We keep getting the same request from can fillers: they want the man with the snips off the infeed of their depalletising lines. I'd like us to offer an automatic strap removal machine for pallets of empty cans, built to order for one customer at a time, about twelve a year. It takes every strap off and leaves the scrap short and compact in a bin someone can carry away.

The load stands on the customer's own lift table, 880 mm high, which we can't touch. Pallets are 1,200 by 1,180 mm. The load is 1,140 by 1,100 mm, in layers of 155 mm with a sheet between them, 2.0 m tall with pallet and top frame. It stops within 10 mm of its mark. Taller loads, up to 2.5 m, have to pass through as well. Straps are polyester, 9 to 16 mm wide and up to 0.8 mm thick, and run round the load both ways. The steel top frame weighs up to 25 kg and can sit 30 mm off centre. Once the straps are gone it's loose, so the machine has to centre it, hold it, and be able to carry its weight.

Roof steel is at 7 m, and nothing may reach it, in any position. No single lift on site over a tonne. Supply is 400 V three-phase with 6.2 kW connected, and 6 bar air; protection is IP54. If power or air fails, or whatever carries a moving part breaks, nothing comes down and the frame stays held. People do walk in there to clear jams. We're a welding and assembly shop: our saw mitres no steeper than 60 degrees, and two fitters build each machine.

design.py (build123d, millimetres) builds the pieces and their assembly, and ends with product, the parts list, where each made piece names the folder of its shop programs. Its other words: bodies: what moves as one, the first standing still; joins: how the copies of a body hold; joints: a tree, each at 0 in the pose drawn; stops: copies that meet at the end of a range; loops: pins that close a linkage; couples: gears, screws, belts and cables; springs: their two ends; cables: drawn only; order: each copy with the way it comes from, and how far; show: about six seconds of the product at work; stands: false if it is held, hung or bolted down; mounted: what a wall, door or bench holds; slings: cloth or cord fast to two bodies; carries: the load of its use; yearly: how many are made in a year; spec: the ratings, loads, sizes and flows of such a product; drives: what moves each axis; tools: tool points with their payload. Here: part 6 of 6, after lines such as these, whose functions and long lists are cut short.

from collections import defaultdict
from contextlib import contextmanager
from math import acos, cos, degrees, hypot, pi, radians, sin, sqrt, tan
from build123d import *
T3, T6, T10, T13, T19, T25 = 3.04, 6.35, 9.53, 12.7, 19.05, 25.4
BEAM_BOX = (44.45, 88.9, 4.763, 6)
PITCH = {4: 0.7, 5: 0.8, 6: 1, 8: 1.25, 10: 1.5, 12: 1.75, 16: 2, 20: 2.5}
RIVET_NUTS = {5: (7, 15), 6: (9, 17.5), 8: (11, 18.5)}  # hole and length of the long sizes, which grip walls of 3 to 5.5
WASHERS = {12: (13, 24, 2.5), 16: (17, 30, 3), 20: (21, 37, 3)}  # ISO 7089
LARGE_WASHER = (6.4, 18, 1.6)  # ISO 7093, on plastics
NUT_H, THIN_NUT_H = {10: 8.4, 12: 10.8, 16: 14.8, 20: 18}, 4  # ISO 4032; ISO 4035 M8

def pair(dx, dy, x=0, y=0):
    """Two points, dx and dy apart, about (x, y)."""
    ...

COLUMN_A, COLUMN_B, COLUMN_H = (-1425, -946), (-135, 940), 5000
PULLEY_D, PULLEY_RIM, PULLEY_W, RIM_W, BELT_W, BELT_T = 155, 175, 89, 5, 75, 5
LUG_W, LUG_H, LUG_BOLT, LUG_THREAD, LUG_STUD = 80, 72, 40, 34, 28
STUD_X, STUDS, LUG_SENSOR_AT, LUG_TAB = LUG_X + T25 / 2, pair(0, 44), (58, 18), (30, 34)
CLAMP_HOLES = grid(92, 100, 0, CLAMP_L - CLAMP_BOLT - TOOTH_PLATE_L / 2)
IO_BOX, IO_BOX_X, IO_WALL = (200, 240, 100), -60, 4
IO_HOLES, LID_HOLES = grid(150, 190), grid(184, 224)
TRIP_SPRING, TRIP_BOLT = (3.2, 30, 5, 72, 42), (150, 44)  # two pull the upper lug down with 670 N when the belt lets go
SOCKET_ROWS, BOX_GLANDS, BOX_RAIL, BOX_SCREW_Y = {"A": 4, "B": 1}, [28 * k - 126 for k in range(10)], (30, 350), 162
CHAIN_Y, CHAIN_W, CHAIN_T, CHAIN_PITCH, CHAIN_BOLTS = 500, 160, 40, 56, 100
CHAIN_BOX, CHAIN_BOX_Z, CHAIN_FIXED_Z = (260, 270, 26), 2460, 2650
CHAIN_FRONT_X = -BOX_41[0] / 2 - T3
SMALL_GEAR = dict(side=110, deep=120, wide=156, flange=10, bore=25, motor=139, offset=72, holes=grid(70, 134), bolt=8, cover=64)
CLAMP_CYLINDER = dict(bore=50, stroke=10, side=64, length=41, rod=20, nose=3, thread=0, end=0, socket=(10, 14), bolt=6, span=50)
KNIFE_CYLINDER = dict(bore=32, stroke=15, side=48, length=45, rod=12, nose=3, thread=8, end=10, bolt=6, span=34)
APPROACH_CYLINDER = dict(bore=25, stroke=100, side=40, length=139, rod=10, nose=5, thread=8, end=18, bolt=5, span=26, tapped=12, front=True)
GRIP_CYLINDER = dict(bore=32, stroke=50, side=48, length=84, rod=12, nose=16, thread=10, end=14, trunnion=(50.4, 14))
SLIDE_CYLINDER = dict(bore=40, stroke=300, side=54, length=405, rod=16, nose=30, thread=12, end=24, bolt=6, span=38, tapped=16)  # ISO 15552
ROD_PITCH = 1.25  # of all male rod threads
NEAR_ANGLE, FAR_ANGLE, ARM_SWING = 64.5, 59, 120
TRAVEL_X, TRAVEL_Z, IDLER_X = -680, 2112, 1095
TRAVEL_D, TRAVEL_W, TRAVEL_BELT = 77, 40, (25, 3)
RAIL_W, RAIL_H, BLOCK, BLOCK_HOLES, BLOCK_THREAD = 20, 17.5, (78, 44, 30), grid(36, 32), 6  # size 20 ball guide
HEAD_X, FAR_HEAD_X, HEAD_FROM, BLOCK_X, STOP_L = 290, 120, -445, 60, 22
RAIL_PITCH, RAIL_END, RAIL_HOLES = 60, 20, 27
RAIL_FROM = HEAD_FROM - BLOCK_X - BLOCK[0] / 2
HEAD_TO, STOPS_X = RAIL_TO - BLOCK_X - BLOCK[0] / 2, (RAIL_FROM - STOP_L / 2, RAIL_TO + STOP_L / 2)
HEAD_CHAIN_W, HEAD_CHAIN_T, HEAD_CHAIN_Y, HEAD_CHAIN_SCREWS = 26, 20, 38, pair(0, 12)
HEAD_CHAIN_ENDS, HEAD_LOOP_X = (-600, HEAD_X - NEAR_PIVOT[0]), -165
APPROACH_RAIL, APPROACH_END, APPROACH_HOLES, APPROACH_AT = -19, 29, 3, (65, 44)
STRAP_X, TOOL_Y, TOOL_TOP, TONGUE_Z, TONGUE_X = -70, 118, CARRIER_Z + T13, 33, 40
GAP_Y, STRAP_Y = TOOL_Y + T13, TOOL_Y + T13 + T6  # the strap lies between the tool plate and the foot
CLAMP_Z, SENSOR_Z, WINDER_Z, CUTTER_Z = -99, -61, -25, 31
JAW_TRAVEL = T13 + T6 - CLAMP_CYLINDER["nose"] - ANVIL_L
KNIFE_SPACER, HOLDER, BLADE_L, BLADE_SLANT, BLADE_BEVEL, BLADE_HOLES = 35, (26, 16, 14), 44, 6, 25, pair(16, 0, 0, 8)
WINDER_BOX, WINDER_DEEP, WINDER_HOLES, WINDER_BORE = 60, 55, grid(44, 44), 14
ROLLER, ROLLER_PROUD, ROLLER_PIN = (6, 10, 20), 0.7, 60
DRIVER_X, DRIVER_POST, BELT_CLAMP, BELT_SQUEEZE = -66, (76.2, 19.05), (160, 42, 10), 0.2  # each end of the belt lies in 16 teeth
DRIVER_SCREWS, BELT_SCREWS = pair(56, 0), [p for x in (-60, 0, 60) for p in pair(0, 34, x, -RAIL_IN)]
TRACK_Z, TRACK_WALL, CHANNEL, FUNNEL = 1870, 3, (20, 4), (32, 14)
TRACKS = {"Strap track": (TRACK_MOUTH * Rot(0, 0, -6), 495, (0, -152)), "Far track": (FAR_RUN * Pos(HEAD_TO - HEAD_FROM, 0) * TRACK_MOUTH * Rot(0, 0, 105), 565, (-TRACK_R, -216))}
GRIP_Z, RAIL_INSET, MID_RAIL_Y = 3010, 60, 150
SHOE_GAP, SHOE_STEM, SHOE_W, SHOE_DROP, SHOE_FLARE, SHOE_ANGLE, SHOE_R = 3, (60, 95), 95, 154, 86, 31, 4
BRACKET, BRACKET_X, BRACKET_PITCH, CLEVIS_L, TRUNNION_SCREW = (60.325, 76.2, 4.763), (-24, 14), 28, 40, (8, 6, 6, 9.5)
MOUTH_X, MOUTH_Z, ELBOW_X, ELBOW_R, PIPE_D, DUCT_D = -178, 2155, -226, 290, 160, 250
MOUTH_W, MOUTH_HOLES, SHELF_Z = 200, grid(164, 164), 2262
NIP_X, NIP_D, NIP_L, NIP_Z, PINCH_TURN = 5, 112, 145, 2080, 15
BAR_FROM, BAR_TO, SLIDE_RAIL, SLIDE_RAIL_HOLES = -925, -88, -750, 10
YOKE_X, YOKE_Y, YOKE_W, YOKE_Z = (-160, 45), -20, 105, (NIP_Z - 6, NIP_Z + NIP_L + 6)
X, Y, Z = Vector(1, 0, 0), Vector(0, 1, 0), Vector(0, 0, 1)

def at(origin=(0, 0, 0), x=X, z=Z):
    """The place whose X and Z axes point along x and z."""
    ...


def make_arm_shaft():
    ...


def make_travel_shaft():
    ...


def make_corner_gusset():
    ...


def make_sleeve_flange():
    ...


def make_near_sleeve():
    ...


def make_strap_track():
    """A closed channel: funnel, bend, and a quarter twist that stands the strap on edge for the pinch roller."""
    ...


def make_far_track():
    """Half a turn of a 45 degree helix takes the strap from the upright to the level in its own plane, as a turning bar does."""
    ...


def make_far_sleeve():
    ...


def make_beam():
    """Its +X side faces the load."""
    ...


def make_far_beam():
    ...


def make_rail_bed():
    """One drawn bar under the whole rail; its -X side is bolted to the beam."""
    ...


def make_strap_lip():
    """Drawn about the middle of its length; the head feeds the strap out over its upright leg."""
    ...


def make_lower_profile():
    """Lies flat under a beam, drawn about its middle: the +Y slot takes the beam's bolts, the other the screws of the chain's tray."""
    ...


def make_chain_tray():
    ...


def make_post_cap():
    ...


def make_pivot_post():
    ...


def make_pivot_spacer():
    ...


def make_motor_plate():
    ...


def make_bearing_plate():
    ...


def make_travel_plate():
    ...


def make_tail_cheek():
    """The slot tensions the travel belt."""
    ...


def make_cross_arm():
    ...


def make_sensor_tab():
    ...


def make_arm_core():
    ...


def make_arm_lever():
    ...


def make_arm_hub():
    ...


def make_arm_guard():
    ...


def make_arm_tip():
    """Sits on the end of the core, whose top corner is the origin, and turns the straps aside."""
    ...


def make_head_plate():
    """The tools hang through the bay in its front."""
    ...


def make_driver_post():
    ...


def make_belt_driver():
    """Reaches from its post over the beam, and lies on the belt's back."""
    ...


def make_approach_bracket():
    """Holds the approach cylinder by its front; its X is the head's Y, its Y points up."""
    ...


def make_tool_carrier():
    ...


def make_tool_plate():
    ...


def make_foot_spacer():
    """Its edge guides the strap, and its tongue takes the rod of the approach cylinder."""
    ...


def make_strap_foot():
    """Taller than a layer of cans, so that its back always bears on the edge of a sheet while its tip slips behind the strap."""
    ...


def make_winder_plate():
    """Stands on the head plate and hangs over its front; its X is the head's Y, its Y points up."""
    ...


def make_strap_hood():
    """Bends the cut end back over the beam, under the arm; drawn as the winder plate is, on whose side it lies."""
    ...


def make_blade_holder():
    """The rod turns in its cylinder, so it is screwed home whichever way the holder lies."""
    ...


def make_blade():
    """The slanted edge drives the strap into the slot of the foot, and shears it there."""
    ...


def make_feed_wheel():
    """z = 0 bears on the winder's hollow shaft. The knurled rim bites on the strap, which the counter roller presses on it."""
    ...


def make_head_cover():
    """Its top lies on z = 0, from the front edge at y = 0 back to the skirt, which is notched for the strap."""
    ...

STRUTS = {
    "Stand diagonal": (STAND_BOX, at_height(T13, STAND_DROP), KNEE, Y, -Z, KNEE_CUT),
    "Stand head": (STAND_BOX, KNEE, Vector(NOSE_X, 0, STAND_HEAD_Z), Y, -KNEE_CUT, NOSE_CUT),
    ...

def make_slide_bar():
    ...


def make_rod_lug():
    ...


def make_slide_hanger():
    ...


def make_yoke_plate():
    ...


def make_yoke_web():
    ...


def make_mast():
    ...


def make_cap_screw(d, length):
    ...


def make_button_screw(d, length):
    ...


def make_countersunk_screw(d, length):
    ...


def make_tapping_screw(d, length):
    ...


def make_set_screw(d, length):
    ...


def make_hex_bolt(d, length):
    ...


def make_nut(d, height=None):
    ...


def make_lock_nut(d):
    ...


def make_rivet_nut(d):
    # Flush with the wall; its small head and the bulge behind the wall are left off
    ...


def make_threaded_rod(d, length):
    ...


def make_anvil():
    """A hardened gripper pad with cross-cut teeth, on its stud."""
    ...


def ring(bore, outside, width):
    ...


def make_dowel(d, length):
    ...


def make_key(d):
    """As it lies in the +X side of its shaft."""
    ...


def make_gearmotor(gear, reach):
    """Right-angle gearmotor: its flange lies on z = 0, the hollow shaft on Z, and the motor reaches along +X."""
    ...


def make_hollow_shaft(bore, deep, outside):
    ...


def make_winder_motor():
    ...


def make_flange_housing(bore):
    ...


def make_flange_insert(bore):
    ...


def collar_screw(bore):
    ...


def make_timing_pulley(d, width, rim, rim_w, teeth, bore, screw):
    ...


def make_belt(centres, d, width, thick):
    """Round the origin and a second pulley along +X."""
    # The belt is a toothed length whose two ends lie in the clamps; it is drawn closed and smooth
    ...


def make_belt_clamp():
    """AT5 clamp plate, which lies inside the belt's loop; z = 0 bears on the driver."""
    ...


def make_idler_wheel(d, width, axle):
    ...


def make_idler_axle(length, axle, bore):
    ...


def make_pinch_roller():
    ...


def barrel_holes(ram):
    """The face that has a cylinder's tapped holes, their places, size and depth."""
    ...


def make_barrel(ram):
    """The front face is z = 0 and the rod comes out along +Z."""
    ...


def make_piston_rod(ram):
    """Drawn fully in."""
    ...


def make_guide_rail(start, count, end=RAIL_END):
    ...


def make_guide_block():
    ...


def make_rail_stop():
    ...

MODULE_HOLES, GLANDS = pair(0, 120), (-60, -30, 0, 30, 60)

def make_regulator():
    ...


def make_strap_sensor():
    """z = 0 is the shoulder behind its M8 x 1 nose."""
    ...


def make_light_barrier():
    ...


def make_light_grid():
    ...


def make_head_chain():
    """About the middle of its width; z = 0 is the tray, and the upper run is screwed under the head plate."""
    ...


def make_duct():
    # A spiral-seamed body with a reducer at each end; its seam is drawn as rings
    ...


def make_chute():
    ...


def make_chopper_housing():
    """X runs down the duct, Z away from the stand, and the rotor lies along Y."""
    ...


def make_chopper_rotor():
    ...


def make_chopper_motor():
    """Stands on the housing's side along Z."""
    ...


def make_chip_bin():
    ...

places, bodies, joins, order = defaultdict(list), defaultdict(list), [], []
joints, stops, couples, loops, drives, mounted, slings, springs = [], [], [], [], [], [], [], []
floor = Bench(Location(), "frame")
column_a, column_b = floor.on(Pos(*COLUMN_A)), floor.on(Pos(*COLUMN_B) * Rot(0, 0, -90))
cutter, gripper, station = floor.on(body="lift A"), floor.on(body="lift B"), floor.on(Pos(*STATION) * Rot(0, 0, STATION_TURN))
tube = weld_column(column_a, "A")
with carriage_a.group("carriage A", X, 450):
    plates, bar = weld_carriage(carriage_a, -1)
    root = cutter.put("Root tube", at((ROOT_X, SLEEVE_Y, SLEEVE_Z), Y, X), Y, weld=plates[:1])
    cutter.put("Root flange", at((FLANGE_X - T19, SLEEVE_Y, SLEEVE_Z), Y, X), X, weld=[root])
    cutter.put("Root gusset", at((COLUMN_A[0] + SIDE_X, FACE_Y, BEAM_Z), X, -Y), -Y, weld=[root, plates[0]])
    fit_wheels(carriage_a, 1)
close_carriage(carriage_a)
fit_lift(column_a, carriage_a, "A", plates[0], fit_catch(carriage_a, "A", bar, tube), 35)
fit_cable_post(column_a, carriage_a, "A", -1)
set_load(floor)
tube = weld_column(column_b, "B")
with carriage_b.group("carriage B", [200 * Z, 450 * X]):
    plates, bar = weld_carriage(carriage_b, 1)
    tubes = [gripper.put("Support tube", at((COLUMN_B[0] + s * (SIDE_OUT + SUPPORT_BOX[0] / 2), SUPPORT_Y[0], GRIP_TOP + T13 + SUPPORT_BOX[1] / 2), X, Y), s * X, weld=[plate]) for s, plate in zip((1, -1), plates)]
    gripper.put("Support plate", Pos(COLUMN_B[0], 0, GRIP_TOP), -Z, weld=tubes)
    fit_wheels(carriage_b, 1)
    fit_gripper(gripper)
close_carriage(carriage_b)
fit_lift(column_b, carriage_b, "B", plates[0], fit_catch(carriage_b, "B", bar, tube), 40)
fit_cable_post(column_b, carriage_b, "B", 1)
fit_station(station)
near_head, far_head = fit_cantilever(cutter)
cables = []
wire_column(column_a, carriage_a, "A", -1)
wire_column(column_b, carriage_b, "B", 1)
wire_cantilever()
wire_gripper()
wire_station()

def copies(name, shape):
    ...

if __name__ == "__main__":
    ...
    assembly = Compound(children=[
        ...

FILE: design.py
        *copies("Pinch roller", make_pinch_roller()),  # Pinch roller
        *copies("Guide block", make_guide_block()),  # Guide block
        *copies("Slide bar", make_slide_bar()),  # Slide bar
        *copies("Rod lug", make_rod_lug()),  # Rod lug
        *copies("Slide hanger", make_slide_hanger()),  # Slide hanger
        *copies("Yoke plate", make_yoke_plate()),  # Yoke plate
        *copies("Yoke web", make_yoke_web()),  # Yoke web
        *copies("Mast", make_mast()),  # Mast
        *copies("Slide rail", make_guide_rail(SLIDE_RAIL, SLIDE_RAIL_HOLES)),  # Slide rail
        *copies("Nip roller axle", make_idler_axle(YOKE_Z[1] - YOKE_Z[0], 20, 10)),  # Nip roller axle
        *copies("Nip roller", make_idler_wheel(NIP_D, NIP_L, 20)),  # Nip roller
        *copies("Light grid", make_light_grid()),  # Light grid
        *copies("Discharge cylinder", make_barrel(SLIDE_CYLINDER)),  # Discharge cylinder
        *copies("Discharge cylinder rod", make_piston_rod(SLIDE_CYLINDER)),  # Discharge cylinder rod
        *copies("Spiral duct", make_duct()),  # Spiral duct
        *copies("Chopper housing", make_chopper_housing()),  # Chopper housing
        *copies("Chopper rotor", make_chopper_rotor()),  # Chopper rotor
        *copies("Chopper motor", make_chopper_motor()),  # Chopper motor
        *copies("Chute", make_chute()),  # Chute
        *copies("Chip bin", make_chip_bin()),  # Chip bin
        *copies("Sleeve flange", make_sleeve_flange()),  # Sleeve flange
        *copies("Near sleeve", make_near_sleeve()),  # Near sleeve
        *copies("Far sleeve", make_far_sleeve()),  # Far sleeve
        *copies("Corner gusset", make_corner_gusset()),  # Corner gusset
        *copies("Beam", make_beam()),  # Beam
        *copies("Far beam", make_far_beam()),  # Far beam
        *copies("Pivot post", make_pivot_post()),  # Pivot post
        *copies("Post cap", make_post_cap()),  # Post cap
        *copies("Motor plate", make_motor_plate()),  # Motor plate
        *copies("Pivot spacer", make_pivot_spacer()),  # Pivot spacer
        *copies("Bearing plate", make_bearing_plate()),  # Bearing plate
        *copies("Cross arm", make_cross_arm()),  # Cross arm
        *copies("Sensor tab", make_sensor_tab()),  # Sensor tab
        *copies("Travel plate", make_travel_plate()),  # Travel plate
        *copies("Tail cheek", make_tail_cheek()),  # Tail cheek
        *copies("Strap track", make_strap_track()),  # Strap track
        *copies("Far track", make_far_track()),  # Far track
        *copies("Dowel", make_dowel(12, 32)),  # Dowel
        *copies("Light barrier", make_light_barrier()),  # Light barrier
        *copies("Strap lip", make_strap_lip()),  # Strap lip
        *copies("Lower profile", make_lower_profile()),  # Lower profile
        *copies("Rail bed", make_rail_bed()),  # Rail bed
        *copies("Travel rail", make_guide_rail(RAIL_FROM, RAIL_HOLES)),  # Travel rail
        *copies("Head plate", make_head_plate()),  # Head plate
        *copies("Approach rail", make_guide_rail(APPROACH_RAIL, APPROACH_HOLES, APPROACH_END)),  # Approach rail
        *copies("Regulator", make_regulator()),  # Regulator
        *copies("Approach bracket", make_approach_bracket()),  # Approach bracket
        *copies("Approach cylinder", make_barrel(APPROACH_CYLINDER)),  # Approach cylinder
        *copies("Approach cylinder rod", make_piston_rod(APPROACH_CYLINDER)),  # Approach cylinder rod
        *copies("Driver post", make_driver_post()),  # Driver post
        *copies("Belt driver", make_belt_driver()),  # Belt driver
        *copies("Tool carrier", make_tool_carrier()),  # Tool carrier
        *copies("Winder plate", make_winder_plate()),  # Winder plate
        *copies("Winder gearmotor", make_winder_motor()),  # Winder gearmotor
        *copies("Winder gearmotor output", make_hollow_shaft(WINDER_BORE, WINDER_DEEP, 24)),  # Winder gearmotor output
        *copies("Feed wheel", make_feed_wheel()),  # Feed wheel
        *copies("Key for 14 shaft", make_key(14)),  # Key for 14 shaft
        *copies("Winder end washer", ring(5.3, 20, 2)),  # Winder end washer
        *copies("Tool plate", make_tool_plate()),  # Tool plate
        *copies("Clamp cylinder", make_barrel(CLAMP_CYLINDER)),  # Clamp cylinder
        *copies("Clamp cylinder rod", make_piston_rod(CLAMP_CYLINDER)),  # Clamp cylinder rod
        *copies("Knife spacer", ring(6.4, 12, KNIFE_SPACER)),  # Knife spacer
        *copies("Knife cylinder", make_barrel(KNIFE_CYLINDER)),  # Knife cylinder
        *copies("Knife cylinder rod", make_piston_rod(KNIFE_CYLINDER)),  # Knife cylinder rod
        *copies("Blade holder", make_blade_holder()),  # Blade holder
        *copies("Blade", make_blade()),  # Blade
        *copies("Anvil", make_anvil()),  # Anvil
        *copies("Strap foot", make_strap_foot()),  # Strap foot
        *copies("Foot spacer", make_foot_spacer()),  # Foot spacer
        *copies("Counter roller", ring(ROLLER[0] + 0.05, *ROLLER[1:])),  # Counter roller
        *copies("Roller pin", make_dowel(ROLLER[0], ROLLER_PIN)),  # Roller pin
        *copies("Strap hood", make_strap_hood()),  # Strap hood
        *copies("Strap sensor", make_strap_sensor()),  # Strap sensor
        *copies("Head cover", make_head_cover()),  # Head cover
        *copies("Rail stop", make_rail_stop()),  # Rail stop
        *copies("Travel pulley", make_timing_pulley(TRAVEL_D, TRAVEL_W, 86, 6, 50, 25, 8)),  # Travel pulley
        *copies("Travel shaft", make_travel_shaft()),  # Travel shaft
        *copies("Travel gearmotor", make_gearmotor(SMALL_GEAR, 298)),  # Travel gearmotor
        *copies("Travel gearmotor output", make_hollow_shaft(25, SMALL_GEAR["deep"], 45)),  # Travel gearmotor output
        *copies("Idler axle", make_idler_axle(BEAM_BOX[0] - 2 * T6, 18, 10.2)),  # Idler axle
        *copies("Idler pulley", make_idler_wheel(TRAVEL_D, 29, 18)),  # Idler pulley
        *copies("Travel belt", make_belt(IDLER_X - TRAVEL_X, TRAVEL_D, *TRAVEL_BELT)),  # Travel belt
        *copies("Belt clamp", make_belt_clamp()),  # Belt clamp
        *copies("Chain tray", make_chain_tray()),  # Chain tray
        *copies("Head chain", make_head_chain()),  # Head chain
        *copies("Arm core", make_arm_core()),  # Arm core
        *copies("Arm lever", make_arm_lever()),  # Arm lever
        *copies("Arm hub", make_arm_hub()),  # Arm hub
        *copies("Arm guard", make_arm_guard()),  # Arm guard
        *copies("Arm tip", make_arm_tip()),  # Arm tip
        *copies("Tip washer", ring(*LARGE_WASHER)),  # Tip washer
        *copies("Track washer", ring(*LARGE_WASHER)),  # Track washer
        *copies("Arm shaft", make_arm_shaft()),  # Arm shaft
        *copies("Arm gearmotor", make_gearmotor(SMALL_GEAR, 353)),  # Arm gearmotor
        *copies("Arm gearmotor output", make_hollow_shaft(25, SMALL_GEAR["deep"], 45)),  # Arm gearmotor output
        *copies("Flange bearing 25", make_flange_housing(25)),  # Flange bearing 25
        *copies("Flange bearing 25 insert", make_flange_insert(25)),  # Flange bearing 25 insert
        *copies("Button screw M4x8", make_button_screw(4, 8)),  # Button screw M4x8
        *copies("Button screw M4x12", make_button_screw(4, 12)),  # Button screw M4x12
        *copies("Button screw M5x12", make_button_screw(5, 12)),  # Button screw M5x12
        *copies("Button screw M5x14", make_button_screw(5, 14)),  # Button screw M5x14
        *copies("Button screw M5x16", make_button_screw(5, 16)),  # Button screw M5x16
        *copies("Button screw M5x25", make_button_screw(5, 25)),  # Button screw M5x25
        *copies("Button screw M6x12", make_button_screw(6, 12)),  # Button screw M6x12
        *copies("Button screw M6x16", make_button_screw(6, 16)),  # Button screw M6x16
        *copies("Button screw M6x20", make_button_screw(6, 20)),  # Button screw M6x20
        *copies("Button screw M6x45", make_button_screw(6, 45)),  # Button screw M6x45
        *copies("Cap screw M4x12", make_cap_screw(4, 12)),  # Cap screw M4x12
        *copies("Cap screw M4x16", make_cap_screw(4, 16)),  # Cap screw M4x16
        *copies("Cap screw M4x25", make_cap_screw(4, 25)),  # Cap screw M4x25
        *copies("Cap screw M4x35", make_cap_screw(4, 35)),  # Cap screw M4x35
        *copies("Cap screw M5x16", make_cap_screw(5, 16)),  # Cap screw M5x16
        *copies("Cap screw M5x18", make_cap_screw(5, 18)),  # Cap screw M5x18
        *copies("Cap screw M5x20", make_cap_screw(5, 20)),  # Cap screw M5x20
        *copies("Cap screw M5x25", make_cap_screw(5, 25)),  # Cap screw M5x25
        *copies("Cap screw M5x30", make_cap_screw(5, 30)),  # Cap screw M5x30
        *copies("Cap screw M5x50", make_cap_screw(5, 50)),  # Cap screw M5x50
        *copies("Cap screw M5x65", make_cap_screw(5, 65)),  # Cap screw M5x65
        *copies("Cap screw M6x10", make_cap_screw(6, 10)),  # Cap screw M6x10
        *copies("Cap screw M6x12", make_cap_screw(6, 12)),  # Cap screw M6x12
        *copies("Cap screw M6x16", make_cap_screw(6, 16)),  # Cap screw M6x16
        *copies("Cap screw M6x20", make_cap_screw(6, 20)),  # Cap screw M6x20
        *copies("Cap screw M6x25", make_cap_screw(6, 25)),  # Cap screw M6x25
        *copies("Cap screw M6x35", make_cap_screw(6, 35)),  # Cap screw M6x35
        *copies("Cap screw M6x50", make_cap_screw(6, 50)),  # Cap screw M6x50
        *copies("Cap screw M6x90", make_cap_screw(6, 90)),  # Cap screw M6x90
        *copies("Cap screw M8x16", make_cap_screw(8, 16)),  # Cap screw M8x16
        *copies("Cap screw M8x20", make_cap_screw(8, 20)),  # Cap screw M8x20
        *copies("Cap screw M8x25", make_cap_screw(8, 25)),  # Cap screw M8x25
        *copies("Cap screw M8x30", make_cap_screw(8, 30)),  # Cap screw M8x30
        *copies("Cap screw M8x35", make_cap_screw(8, 35)),  # Cap screw M8x35
        *copies("Cap screw M8x55", make_cap_screw(8, 55)),  # Cap screw M8x55
        *copies("Cap screw M8x60", make_cap_screw(8, 60)),  # Cap screw M8x60
        *copies("Cap screw M8x75", make_cap_screw(8, 75)),  # Cap screw M8x75
        *copies("Cap screw M10x20", make_cap_screw(10, 20)),  # Cap screw M10x20
        *copies("Cap screw M10x30", make_cap_screw(10, 30)),  # Cap screw M10x30
        *copies("Cap screw M12x30", make_cap_screw(12, 30)),  # Cap screw M12x30
        *copies("Cap screw M16x35", make_cap_screw(16, 35)),  # Cap screw M16x35
        *copies("Countersunk screw M6x25", make_countersunk_screw(6, 25)),  # Countersunk screw M6x25
        *copies("Countersunk screw M8x45", make_countersunk_screw(8, 45)),  # Countersunk screw M8x45
        *copies("Hex bolt M10x60", make_hex_bolt(10, 60)),  # Hex bolt M10x60
        *copies("Hex bolt M12x40", make_hex_bolt(12, 40)),  # Hex bolt M12x40
        *copies("Hex bolt M16x45", make_hex_bolt(16, 45)),  # Hex bolt M16x45
        *copies("Lock nut M10", make_lock_nut(10)),  # Lock nut M10
        *copies("Lock nut M16", make_lock_nut(16)),  # Lock nut M16
        *copies("Lock nut M20", make_lock_nut(20)),  # Lock nut M20
        *copies("Nut M12x1.25", make_nut(12)),  # Nut M12x1.25
        *copies("Nut M16", make_nut(16)),  # Nut M16
        *copies("Rivet nut M5", make_rivet_nut(5)),  # Rivet nut M5
        *copies("Rivet nut M6", make_rivet_nut(6)),  # Rivet nut M6
        *copies("Rivet nut M8", make_rivet_nut(8)),  # Rivet nut M8
        *copies("Set screw M5x5", make_set_screw(5, 5)),  # Set screw M5x5
        *copies("Set screw M6x8", make_set_screw(6, 8)),  # Set screw M6x8
        *copies("Set screw M8x12", make_set_screw(8, 12)),  # Set screw M8x12
        *copies("Set screw M8x16", make_set_screw(8, 16)),  # Set screw M8x16
        *copies("Tapping screw 4.2x9.5", make_tapping_screw(4.2, 9.5)),  # Tapping screw 4.2x9.5
        *copies("Thin nut M8", make_nut(8, THIN_NUT_H)),  # Thin nut M8
        *copies("Threaded rod M16x230", make_threaded_rod(16, 230)),  # Threaded rod M16x230
        *copies("Washer M12", ring(*WASHERS[12])),  # Washer M12
        *copies("Washer M16", ring(*WASHERS[16])),  # Washer M16
        *copies("Washer M20", ring(*WASHERS[20])),  # Washer M20
    ])


def made(material, finish, *names):
    return {name: {"folder": name.lower().replace(" ", "_"), "material": material, "finish": finish} for name in names}


def bought(what, finish, material, *parts, **more):
    """Each part is (piece, grams)."""
    return {name: {"bought": what, "finish": finish, "material": material, "grams": grams, **more} for name, grams in parts}


def tapped(d, face, points, depth, pitch=None):
    return [{"male": False, "d": d, "pitch": pitch or PITCH[d], "from": list((face * Pos(x, y)).position), "to": list((face * Pos(x, y, -depth)).position)} for x, y in points]


def threaded(d, start, end, pitch=None):
    return [{"male": True, "d": d, "pitch": pitch or PITCH[d], "from": [0, 0, start], "to": [0, 0, end]}]


def cylinder(piece, what, ram, grams):
    nose = ram["nose"]
    end = threaded(ram["thread"], nose, nose + ram["end"], ROD_PITCH) if ram["thread"] else tapped(ram["socket"][0], Pos(0, 0, nose), [(0, 0)], ram["socket"][1])
    barrel = [thread for hole in barrel_holes(ram) for thread in tapped(*hole)]
    return {**bought(what, "aluminium", "aluminium", (piece, grams[0]), threads=barrel), **bought(what, "chrome", "steel", (f"{piece} rod", grams[1]), threads=end)}


def gearmotor(piece, what, grams):
    what += ", thermal protector"
    return {**bought(what, GREY, "cast iron", (piece, grams[0])), **bought(what, "steel", "steel", (f"{piece} output", grams[1]))}


def flange_unit(number, bore, grams):
    what = f"flange bearing unit {number}"
    return {**bought(what, GREY, "cast iron", (f"Flange bearing {bore}", grams[0])),
            **bought(what, "steel", "steel", (f"Flange bearing {bore} insert", grams[1]), threads=tapped(5, collar_screw(bore) * Pos(0, 0, -0.5), [(0, 0)], 4.5))}


ORANGE, YELLOW, GREY, LIGHT = "#e0700f paint", "#e3cf1c paint", "#4a545c paint", "#c9cbc8 paint"
S235, S355, ALLOY, EXTRUDED = "mild steel S235", "structural steel S355", "aluminium 6061-T6", "aluminium 6063-T6"
STANDARDS = {"Cap screw": "ISO4762", "Button screw": "ISO7380", "Countersunk screw": "ISO10642", "Set screw": "ISO4026", "Hex bolt": "ISO4017", "Tapping screw": "TAPPING", "Threaded rod": "ROD", "Nut": "ISO4032", "Thin nut": "ISO4035", "Lock nut": "ISO7040", "Washer": "ISO7089"}

pieces = {
    **made(S355, ORANGE, "Column tube", "Ladder strip"),
    **made(S235, ORANGE, "Foot plate", "Drive cheek", "Bearing cheek", "Pedestal back", "Gusset", "Pedestal top", "Head cheek", "Head back", "Head jamb", "Column cap", "Chain box"),
    **made(S235, ORANGE, *STRUTS, "Outrigger tie", "Nose cap", "Tube cap", "Stand foot", "Chopper plate", "Nose plate", "Bearing stand", "Pinch plate", "Mouth plate", "Slide shelf", "Cylinder stand"),
    **made(S355, YELLOW, "Side plate", "Root tube", "Near sleeve", "Far sleeve", "Beam", "Far beam", "Arm lever", "Arm hub"),
    **made(S235, YELLOW, "Back bar", "Belt lug", "Lug tab", "Root gusset", "Corner gusset", "Post cap", "Rail bed"),
    **made(S235, YELLOW, "Cross bar", "Roller lug", "Chain plate", "Root flange", "Sleeve flange", "Pivot post", "Pivot spacer", "Motor plate", "Bearing plate"),
    **made(S235, YELLOW, "Travel plate", "Tail cheek", "Cross arm", "Sensor tab", "Head cover", "Corner plate", "Tee plate", "Left shoe", "Right shoe"),
    **made(S235, YELLOW, "Support tube", "Support plate", "Valve tray", "Top brace", "Low brace", "Grip lever", "Grip bar", "Slide bar", "Rod lug", "Slide hanger", "Yoke plate", "Yoke web"),
    **made("aluminium 5052-H32", YELLOW, "Arm guard"),
    **made("aluminium 5052-H32", "aluminium", "Chain tray"),
    **made(S235, LIGHT, "Arm core"),
    **made(S235, "#45423f paint", "Mast"),
    **made("stainless steel 304", "stainless steel", "Post", "Tie bar", "Tie foot", "Post foot", "Trunking", "Trunk cap", "Box rail", "Post pad", "Chain arm", "Lever shaft"),
    **made(S235, "zinc steel", "Clamp plate", "Foot spacer"),
    **made(S355, "zinc steel", "Catch base", "Catch tube", "Catch cap", "Catch washer"),
    **made("spring steel", "zinc steel", "Tension spring", "Trip spring", "Catch spring"),
    **made("alloy steel 42CrMo4", "zinc steel", "Pulley axle"),
    **made("steel C45", "zinc steel", "Top pulley", "Inner spacer", "Outer spacer", "Wheel pin", "Trip sleeve", "Catch sleeve", "Brace spacer"),
    **made("steel C45", "blackened steel", "Drum shaft", "Arm shaft", "Travel shaft", "Pinch shaft"),
    **made("alloy steel 42CrMo4", "blackened steel", "Strap foot", "Feed wheel", "Catch bolt"),
    **made("tool steel O1", "steel", "Blade"),
    **made(EXTRUDED, "aluminium", "Strap lip", "Stand riser", "Lower profile", "Front rail", "Back rail", "Middle rail", "Left rail", "Right rail"),
    **made(ALLOY, "aluminium", "Head plate", "Driver post", "Belt driver", "Approach bracket", "Tool carrier", "Tool plate", "Winder plate", "Blade holder", "Shaft block", "Cylinder bracket"),
    **made("PA12", "#e3cf1c plastic", *TRACKS, "Strap hood"),
    **made("PA6", "#d9c48c plastic", "Guide wheel"),
    **made("acetal (POM)", "#2fae7a plastic", "Arm tip"),
    **{name: {"bought": f"{standard} {name.split()[-1]}"} for kind, standard in STANDARDS.items() for name in places if name.rpartition(" ")[0] == kind},
    **{f"Rivet nut M{d}": {"bought": f"small-head rivet nut M{d} x {length}, grip 3 to 5.5", "finish": "zinc steel", "material": "steel", "grams": d - 3, "threads": tapped(d, Location(), [(0, 0)], length)} for d, (_, length) in RIVET_NUTS.items()},
    **bought("circlip DIN 471 20 x 1.2", "blackened steel", "spring steel", ("Shaft circlip", 1.4)),
    **bought("circlip DIN 472 47 x 1.75", "blackened steel", "spring steel", ("Bore circlip", 7), flexible=True),
    **bought("earth ring terminal M6 for 6 mm2, on bare metal", "tin", "copper", ("Earth lug", 3)),
    **bought("oil-resistant NBR strip 25 x 8, ribbed", "black rubber", "rubber", ("Grip pad", 12)),
    **bought("oil-resistant NBR sheet 3, ribbed", "black rubber", "rubber", ("Shoe liner", 10)),
    **bought("end cap for T-slot profile 40 x 80", "black plastic", "PA6", ("Profile cap", 12)),
    "Dowel": {"bought": "ISO2338 12x32"},
    "Roller pin": {"bought": f"ISO2338 {ROLLER[0]}x{ROLLER_PIN}"},
    "Clevis clip": {"bought": "DIN6799 8"},
    **bought("hexagon bolt ISO 4014 M16 x 150, 8.8", "zinc steel", "steel", ("Trip bolt", 270), threads=threaded(16, TRIP_BOLT[1] - TRIP_BOLT[0], -TRIP_BOLT[0])),
    **bought("shoulder screw ISO 7379 8 x 6, M6", "blackened steel", "steel", ("Trunnion screw", 9), threads=threaded(TRUNNION_SCREW[2], 0, -TRUNNION_SCREW[3])),
    **bought("Bowden cable adjuster M8", "zinc steel", "steel", ("Cable adjuster", 9), threads=threaded(8, 0, -9)),
    **bought("hardened serrated gripper pad 20, M10 stud", "blackened steel", "steel", ("Anvil", 27), threads=threaded(CLAMP_CYLINDER["socket"][0], 0, -10)),
    **bought("spacer sleeve 6.4 x 12 x 35", "zinc steel", "steel", ("Knife spacer", 22)),
    **bought("three disc springs 45 x 22.4 x 2.5, 3.5 high, laid the same way", "blackened steel", "spring steel", ("Disc springs", 70)),
    **bought("oiled sintered bronze bush 6 x 10 x 20", "bronze", "sintered bronze", ("Counter roller", 7)),
    "Pulley bearing inner": {"bought": "BEARING 6205"},
    "Pulley bearing outer": {"bought": "BEARING 6205"},
    **gearmotor("Lift gearmotor A", "helical-bevel gear motor 400 V 1.5 kW 35:1, 20 Nm brake, multiturn encoder, 35 mm hollow shaft", (41000, 2000)),
    **gearmotor("Lift gearmotor B", "helical-bevel gear motor 400 V 1.5 kW 40:1, 20 Nm brake, multiturn encoder, 35 mm hollow shaft", (41000, 2000)),
    **gearmotor("Arm gearmotor", "helical-worm gear motor 400 V 0.25 kW 90:1, brake, multiturn encoder, 25 mm hollow shaft", (11000, 1000)),
    **gearmotor("Travel gearmotor", "right-angle gear motor 400 V 0.37 kW 15:1, multiturn encoder, 25 mm hollow shaft", (9500, 1000)),
    **gearmotor("Pinch gearmotor", "right-angle gear motor 400 V 0.37 kW 14:1, 25 mm hollow shaft", (9500, 1000)),
    **gearmotor("Winder gearmotor", "right-angle servo gear motor 400 V 400 W 16:1, absolute encoder, 14 mm hollow shaft", (2400, 150)),
    **cylinder("Clamp cylinder", "compact air cylinder 50 x 10, reed switches", CLAMP_CYLINDER, (420, 130)),
    **cylinder("Knife cylinder", "compact air cylinder 32 x 15, reed switches", KNIFE_CYLINDER, (220, 60)),
    **cylinder("Approach cylinder", "compact air cylinder 25 x 100, reed switches", APPROACH_CYLINDER, (400, 100)),
    **cylinder("Grip cylinder", "compact air cylinder 32 x 50 with front trunnion mount, reed switches", GRIP_CYLINDER, (450, 90)),
    **cylinder("Discharge cylinder", "air cylinder ISO 15552 40 x 300, cushioned, reed switches", SLIDE_CYLINDER, (1500, 620)),
    **bought("rod clevis M10x1.25, ISO 8140", "zinc steel", "steel", ("Rod clevis", 75), threads=tapped(10, at(z=-Z), [(0, 0)], 16, ROD_PITCH)),
    **bought("grooved clevis pin 10 x 20", "zinc steel", "steel", ("Clevis pin", 16)),
    **bought("double-row ball bearing 3204-2RS", "steel", "steel", ("Wheel bearing inner", 60), ("Wheel bearing outer", 100)),
    **flange_unit("UCFL205", 25, (450, 180)),
    **flange_unit("UCFL207", 35, (900, 250)),
    **bought("push-in cable grommet 25", "black rubber", "rubber", ("Grommet", 1)),
    **bought("air manifold, G1/2 inlet, push-in fittings", "aluminium", "aluminium", ("Air manifold", 520)),

    **bought("polymer flange bush 5/8 x 3/4 x 3/8", "light grey plastic", "acetal", ("Pivot bush", 2)),
    **bought("parallel key DIN 6885 A 10x8x70", "steel", "steel", ("Key for 35 shaft", 43)),
    **bought("parallel key DIN 6885 A 8x7x28", "steel", "steel", ("Key for 25 shaft", 12)),
    **bought("parallel key DIN 6885 A 5x5x20", "steel", "steel", ("Key for 14 shaft", 4)),
    **bought("large washer ISO 7093 6.4 x 18 x 1.6", "zinc steel", "steel", ("Tip washer", 3), ("Track washer", 3)),
    **bought("shaft end washer 10.5 x 48 x 3", "zinc steel", "steel", ("Lift end washer", 40)),
    **bought("shaft end washer 10.5 x 36 x 3", "zinc steel", "steel", ("Small end washer", 22)),
    **bought("shaft end washer 5.3 x 20 x 2", "zinc steel", "steel", ("Winder end washer", 5)),
    **bought("hollow-shaft cover 84", "#4a545c plastic", "PA6", ("Lift shaft cover", 30)),
    **bought("hollow-shaft cover 64", "#4a545c plastic", "PA6", ("Small shaft cover", 20)),
    **bought("timing pulley AT10, 50 teeth, for a 75 mm belt, 35 mm keyed bore", "aluminium", "aluminium", ("Lift drum", 4300), threads=tapped(8, at((-PULLEY_D / 2 + 3, 0, PULLEY_W / 2), Z, -X), [(0, 0)], PULLEY_D / 2 - 20.5)),
    **bought("timing pulley AT5, 50 teeth, for a 25 mm belt, 25 mm keyed bore", "aluminium", "aluminium", ("Travel pulley", 450), threads=tapped(8, at((-TRAVEL_D / 2 + 2, 0, TRAVEL_W / 2), Z, -X), [(0, 0)], TRAVEL_D / 2 - 14.5)),
    **bought("timing belt AT10 x 75, steel cord", "black rubber", "rubber", ("Lift belt", 4400)),
    **bought("timing belt AT5 x 25, steel cord", "grey rubber", "rubber", ("Travel belt", 320)),
    **bought("toothed belt clamp plate AT10 x 75", "aluminium", "aluminium", ("Tooth plate", 480), threads=tapped(6, Location(), CLAMP_HOLES, 15)),
    **bought("toothed belt clamp plate AT5 x 25, 160 long", "aluminium", "aluminium", ("Belt clamp", 140), threads=tapped(4, Location(), BELT_SCREWS, BELT_CLAMP[2])),
    **bought("belt idler pulley 77 x 29 on sealed ball bearings", "aluminium", "aluminium", ("Idler axle", 60), ("Idler pulley", 330)),
    **bought("rubber-covered drive roller 112 x 145, 25 mm keyed bore", "black rubber", "steel", ("Pinch roller", 4500), threads=tapped(8, at((-NIP_D / 2 + 15, 0, NIP_L / 2), Z, -X), [(0, 0)], NIP_D / 2 - 27.5)),
    **bought("rubber-covered idler roller 112 x 145 on sealed ball bearings", "black rubber", "rubber", ("Nip roller", 3200)),
    **bought("rubber-covered idler roller 112 x 145 on sealed ball bearings", "steel", "steel", ("Nip roller axle", 350), threads=[t for s in (-1, 1) for t in tapped(10, at((0, 0, s * (YOKE_Z[1] - YOKE_Z[0]) / 2), X, s * Z), [(0, 0)], 25)]),
    **bought("linear guide rail size 20 x 1600", "steel", "steel", ("Travel rail", 3520)),
    **bought("linear guide rail size 20 x 178", "steel", "steel", ("Approach rail", 390)),
    **bought("linear guide rail size 20 x 580", "steel", "steel", ("Slide rail", 1280)),
    **bought("linear guide ball block size 20 with wipers", "steel", "steel", ("Guide block", 300), threads=tapped(5, Pos(0, 0, BLOCK[2]), BLOCK_HOLES, BLOCK_THREAD)),
    **bought("end stop for size 20 rail, rubber faced", "black plastic", "PA6", ("Rail stop", 10)),
    **bought("rubber buffer block 180 x 70 x 45 on a steel back", "black rubber", "steel", ("Buffer", 900)),
    **{f"Energy chain {side}": {"bought": f"energy chain 160 x 40, {metres} m, with steel end brackets", "finish": "black plastic", "material": "PA6", "grams": 500 * metres, "flexible": True,
       "threads": tapped(6, at((CHAIN_FRONT_X, 0, CHAIN_FIXED_Z), Y, X), pair(CHAIN_BOLTS, 0), 10)} for side, metres in (("A", 2.2), ("B", 1.9))},
    **bought("energy chain 26 x 20, 0.95 m, with steel end brackets", "black plastic", "PA6", ("Head chain", 110), flexible=True, threads=tapped(4, Pos(HEAD_CHAIN_ENDS[0], 0, 4), HEAD_CHAIN_SCREWS, 4)),
    **bought("aluminium terminal box 200 x 240 x 100 with cable glands, IP65", LIGHT, "aluminium", ("Carriage box", 1700), threads=tapped(4, Pos(0, 0, IO_WALL + 8), MODULE_HOLES, 9) + tapped(5, Pos(0, 0, IO_BOX[2] - IO_WALL), LID_HOLES, 14)),
    **bought("lid for terminal box 200 x 240", LIGHT, "aluminium", ("Carriage box lid", 500)),
    **bought("fieldbus module 24 V, 16 inputs, 16 outputs", "dark grey plastic", "PA6", ("Fieldbus module", 380)),
    **{f"Connector box {side}": {"bought": f"terminal box IP65 with {3 * rows} keyed heavy-duty inlet sockets for 400 V mains motor feeds, encoders, fieldbus and 24 V DC, and cable glands",
       "finish": LIGHT, "material": "aluminium", "grams": 1500 + 1500 * rows} for side, rows in SOCKET_ROWS.items()},
    **bought("two-channel emergency stop button in its housing, IP65", "red plastic", "PA6", ("Stop button", 220)),
    **bought("inductive sensor M12x1, 24 V, 4 mm range", "chrome", "brass", ("Lug sensor", 30), threads=threaded(12, 0, LUG_W / 2 + 3 - LUG_SENSOR_AT[0] - T6, 1)),
    **bought("precision air regulator 0.5 to 4 bar with reverse-flow check valve", "light grey plastic", "aluminium", ("Regulator", 70)),
    **bought("inductive limit switch 24 V, 20 mm range", "black plastic", "PA6", ("Limit switch", 110)),
    **bought("diffuse-reflection light barrier 24 V", "black plastic", "PA6", ("Light barrier", 150), threads=tapped(4, at(z=-Z), pair(16, 0), 12)),
    **bought("photoelectric strap sensor M8x1, 24 V", "blue plastic", "PA6", ("Strap sensor", 15), threads=threaded(8, 0, -12, 1)),
    **bought("photoelectric belt sensor 24 V", "blue plastic", "PA6", ("Belt sensor", 15)),
    **bought("diffuse-reflection light grid 24 V, 120 mm", "aluminium", "aluminium", ("Light grid", 80)),
    **bought("rod feeler switch 24 V", "white plastic", "PA6", ("Feeler switch", 120)),
    **bought("fieldbus valve terminal 24 V, 6 bar, three 5/2 valves, eight inputs", "light grey plastic", "aluminium", ("Valve terminal", 420)),
    **bought("pilot check valve block with regulator, G1/8", "white plastic", "aluminium", ("Check valve block", 300)),
    **bought("duct bend 160, 60 degrees, with flange", "zinc steel", "galvanised steel", ("Duct elbow", 1900), threads=tapped(6, at((MOUTH_X, 0, MOUTH_Z), Y, X), MOUTH_HOLES, 7)),
    **bought("spiral duct 250 with reducers to 160", "zinc steel", "galvanised steel", ("Spiral duct", 6000)),
    **bought("duct pipe 160", "zinc steel", "galvanised steel", ("Chute", 1700)),
    **bought("strap chopper with braked gear motor 400 V 0.75 kW, four knives, thermal protector", "zinc steel", "steel", ("Chopper housing", 19000), ("Chopper rotor", 4800)),
    **bought("strap chopper with braked gear motor 400 V 0.75 kW, four knives, thermal protector", "#1d2f8c paint", "cast iron", ("Chopper motor", 17000)),
    **bought("tipping chip bin 80 litres", GREY, "steel", ("Chip bin", 15000)),
    **bought("pallet lift table of the conveyor line", "#7a2410 paint", "steel", ("Pallet table", 150000), prop=True),
    **bought("wooden pallet 1200 x 1180", "pine", "pine", ("Pallet", 28000), prop=True),
    **bought("layer of empty cans with its sheet", "tin", "tinplate", ("Can layer", 12000), prop=True),
    **bought("pallet top frame", "#3c3a38 paint", "steel", ("Top frame", 12000), prop=True),
}


def both(joint, value):
    """The same move on the near and the far head."""
    return {joint: value, f"far {joint}": value}


product = {
    "name": "Two-column pallet strap remover",
    "yearly": 12,
    "pieces": pieces,
    "bodies": bodies,
    "joins": joins,
    "joints": joints,
    "stops": stops,
    "couples": couples,
    "loops": loops,
    "slings": slings,
    "springs": springs,
    "drives": drives,
    "tools": [{"on": "Strap foot-1", "at": near_head.point(STRAP_X, STRAP_Y, CUTTER_Z), "payload_kg": 1},
              {"on": "Strap foot-2", "at": far_head.point(STRAP_X, STRAP_Y, CUTTER_Z), "payload_kg": 1},
              {"on": "Middle rail-1", "at": [0, 0, GRIP_Z - SHOE_DROP], "payload_kg": 25}],
    "order": order,
    "stands": False,
    "mounted": mounted,  # by the site's own floor anchors: M20 in the column feet, M12 in the others
    "cables": cables,
    "carries": [{"on": ["Grip bar-1", "Grip bar-2"], "newtons": 250}],
    # One strap of each direction
    "show": [
        {"move": {"lift A": NIP_Z + NIP_L / 2 - TRACK_Z, **both("travel", 45), "discharge": -SLIDE_CYLINDER["stroke"]}, "seconds": 1},
        {"move": {"approach": 55, "far approach": 87}, "seconds": 0.3},  # the feet meet the layer sheets
        {"move": both("travel", 0), "seconds": 0.2},  # and slip behind the straps
        {"move": both("approach", 0), "seconds": 0.3},
        {"move": both("clamp", JAW_TRAVEL), "seconds": 0.1},
        {"move": both("cutter", KNIFE_CYLINDER["stroke"]), "seconds": 0.2},
        {"move": {**both("cutter", 0), **both("clamp", 0)}, "seconds": 0.1},
        {"move": both("winder", -720), "seconds": 0.3},  # each arm stays up until the cut end has passed over its beam's lip
        {"move": {**both("winder", -1800), "near arm": -NEAR_ANGLE, "far arm": -FAR_ANGLE}, "seconds": 0.7},  # it then folds onto the strap, which is drawn off the load
        {"move": {"travel": HEAD_FROM - HEAD_X, "far travel": HEAD_TO - FAR_HEAD_X}, "seconds": 0.9},
        {"move": both("winder", -360), "seconds": 0.5},  # its tail goes down the track and across the pinch roller
        {"move": {"discharge": 0}, "seconds": 0.4},  # the idler folds it into the nip
        {"move": {**both("winder", 600), "pinch roller": 510, "chopper": 1440}, "seconds": 0.6},
        {"move": {"right grip": 22, "back grip": 22, "near arm": 0, "far arm": 0, **both("travel", 0)}, "seconds": 0.7},
        {"move": {"lift B": 1000, "lift A": 1300}, "seconds": 1.2},
    ],
    "spec": {"grams": 1800000, "size": [None, None, COLUMN_H], "volts": 400, "watts": 6200, "ip": 54},
}
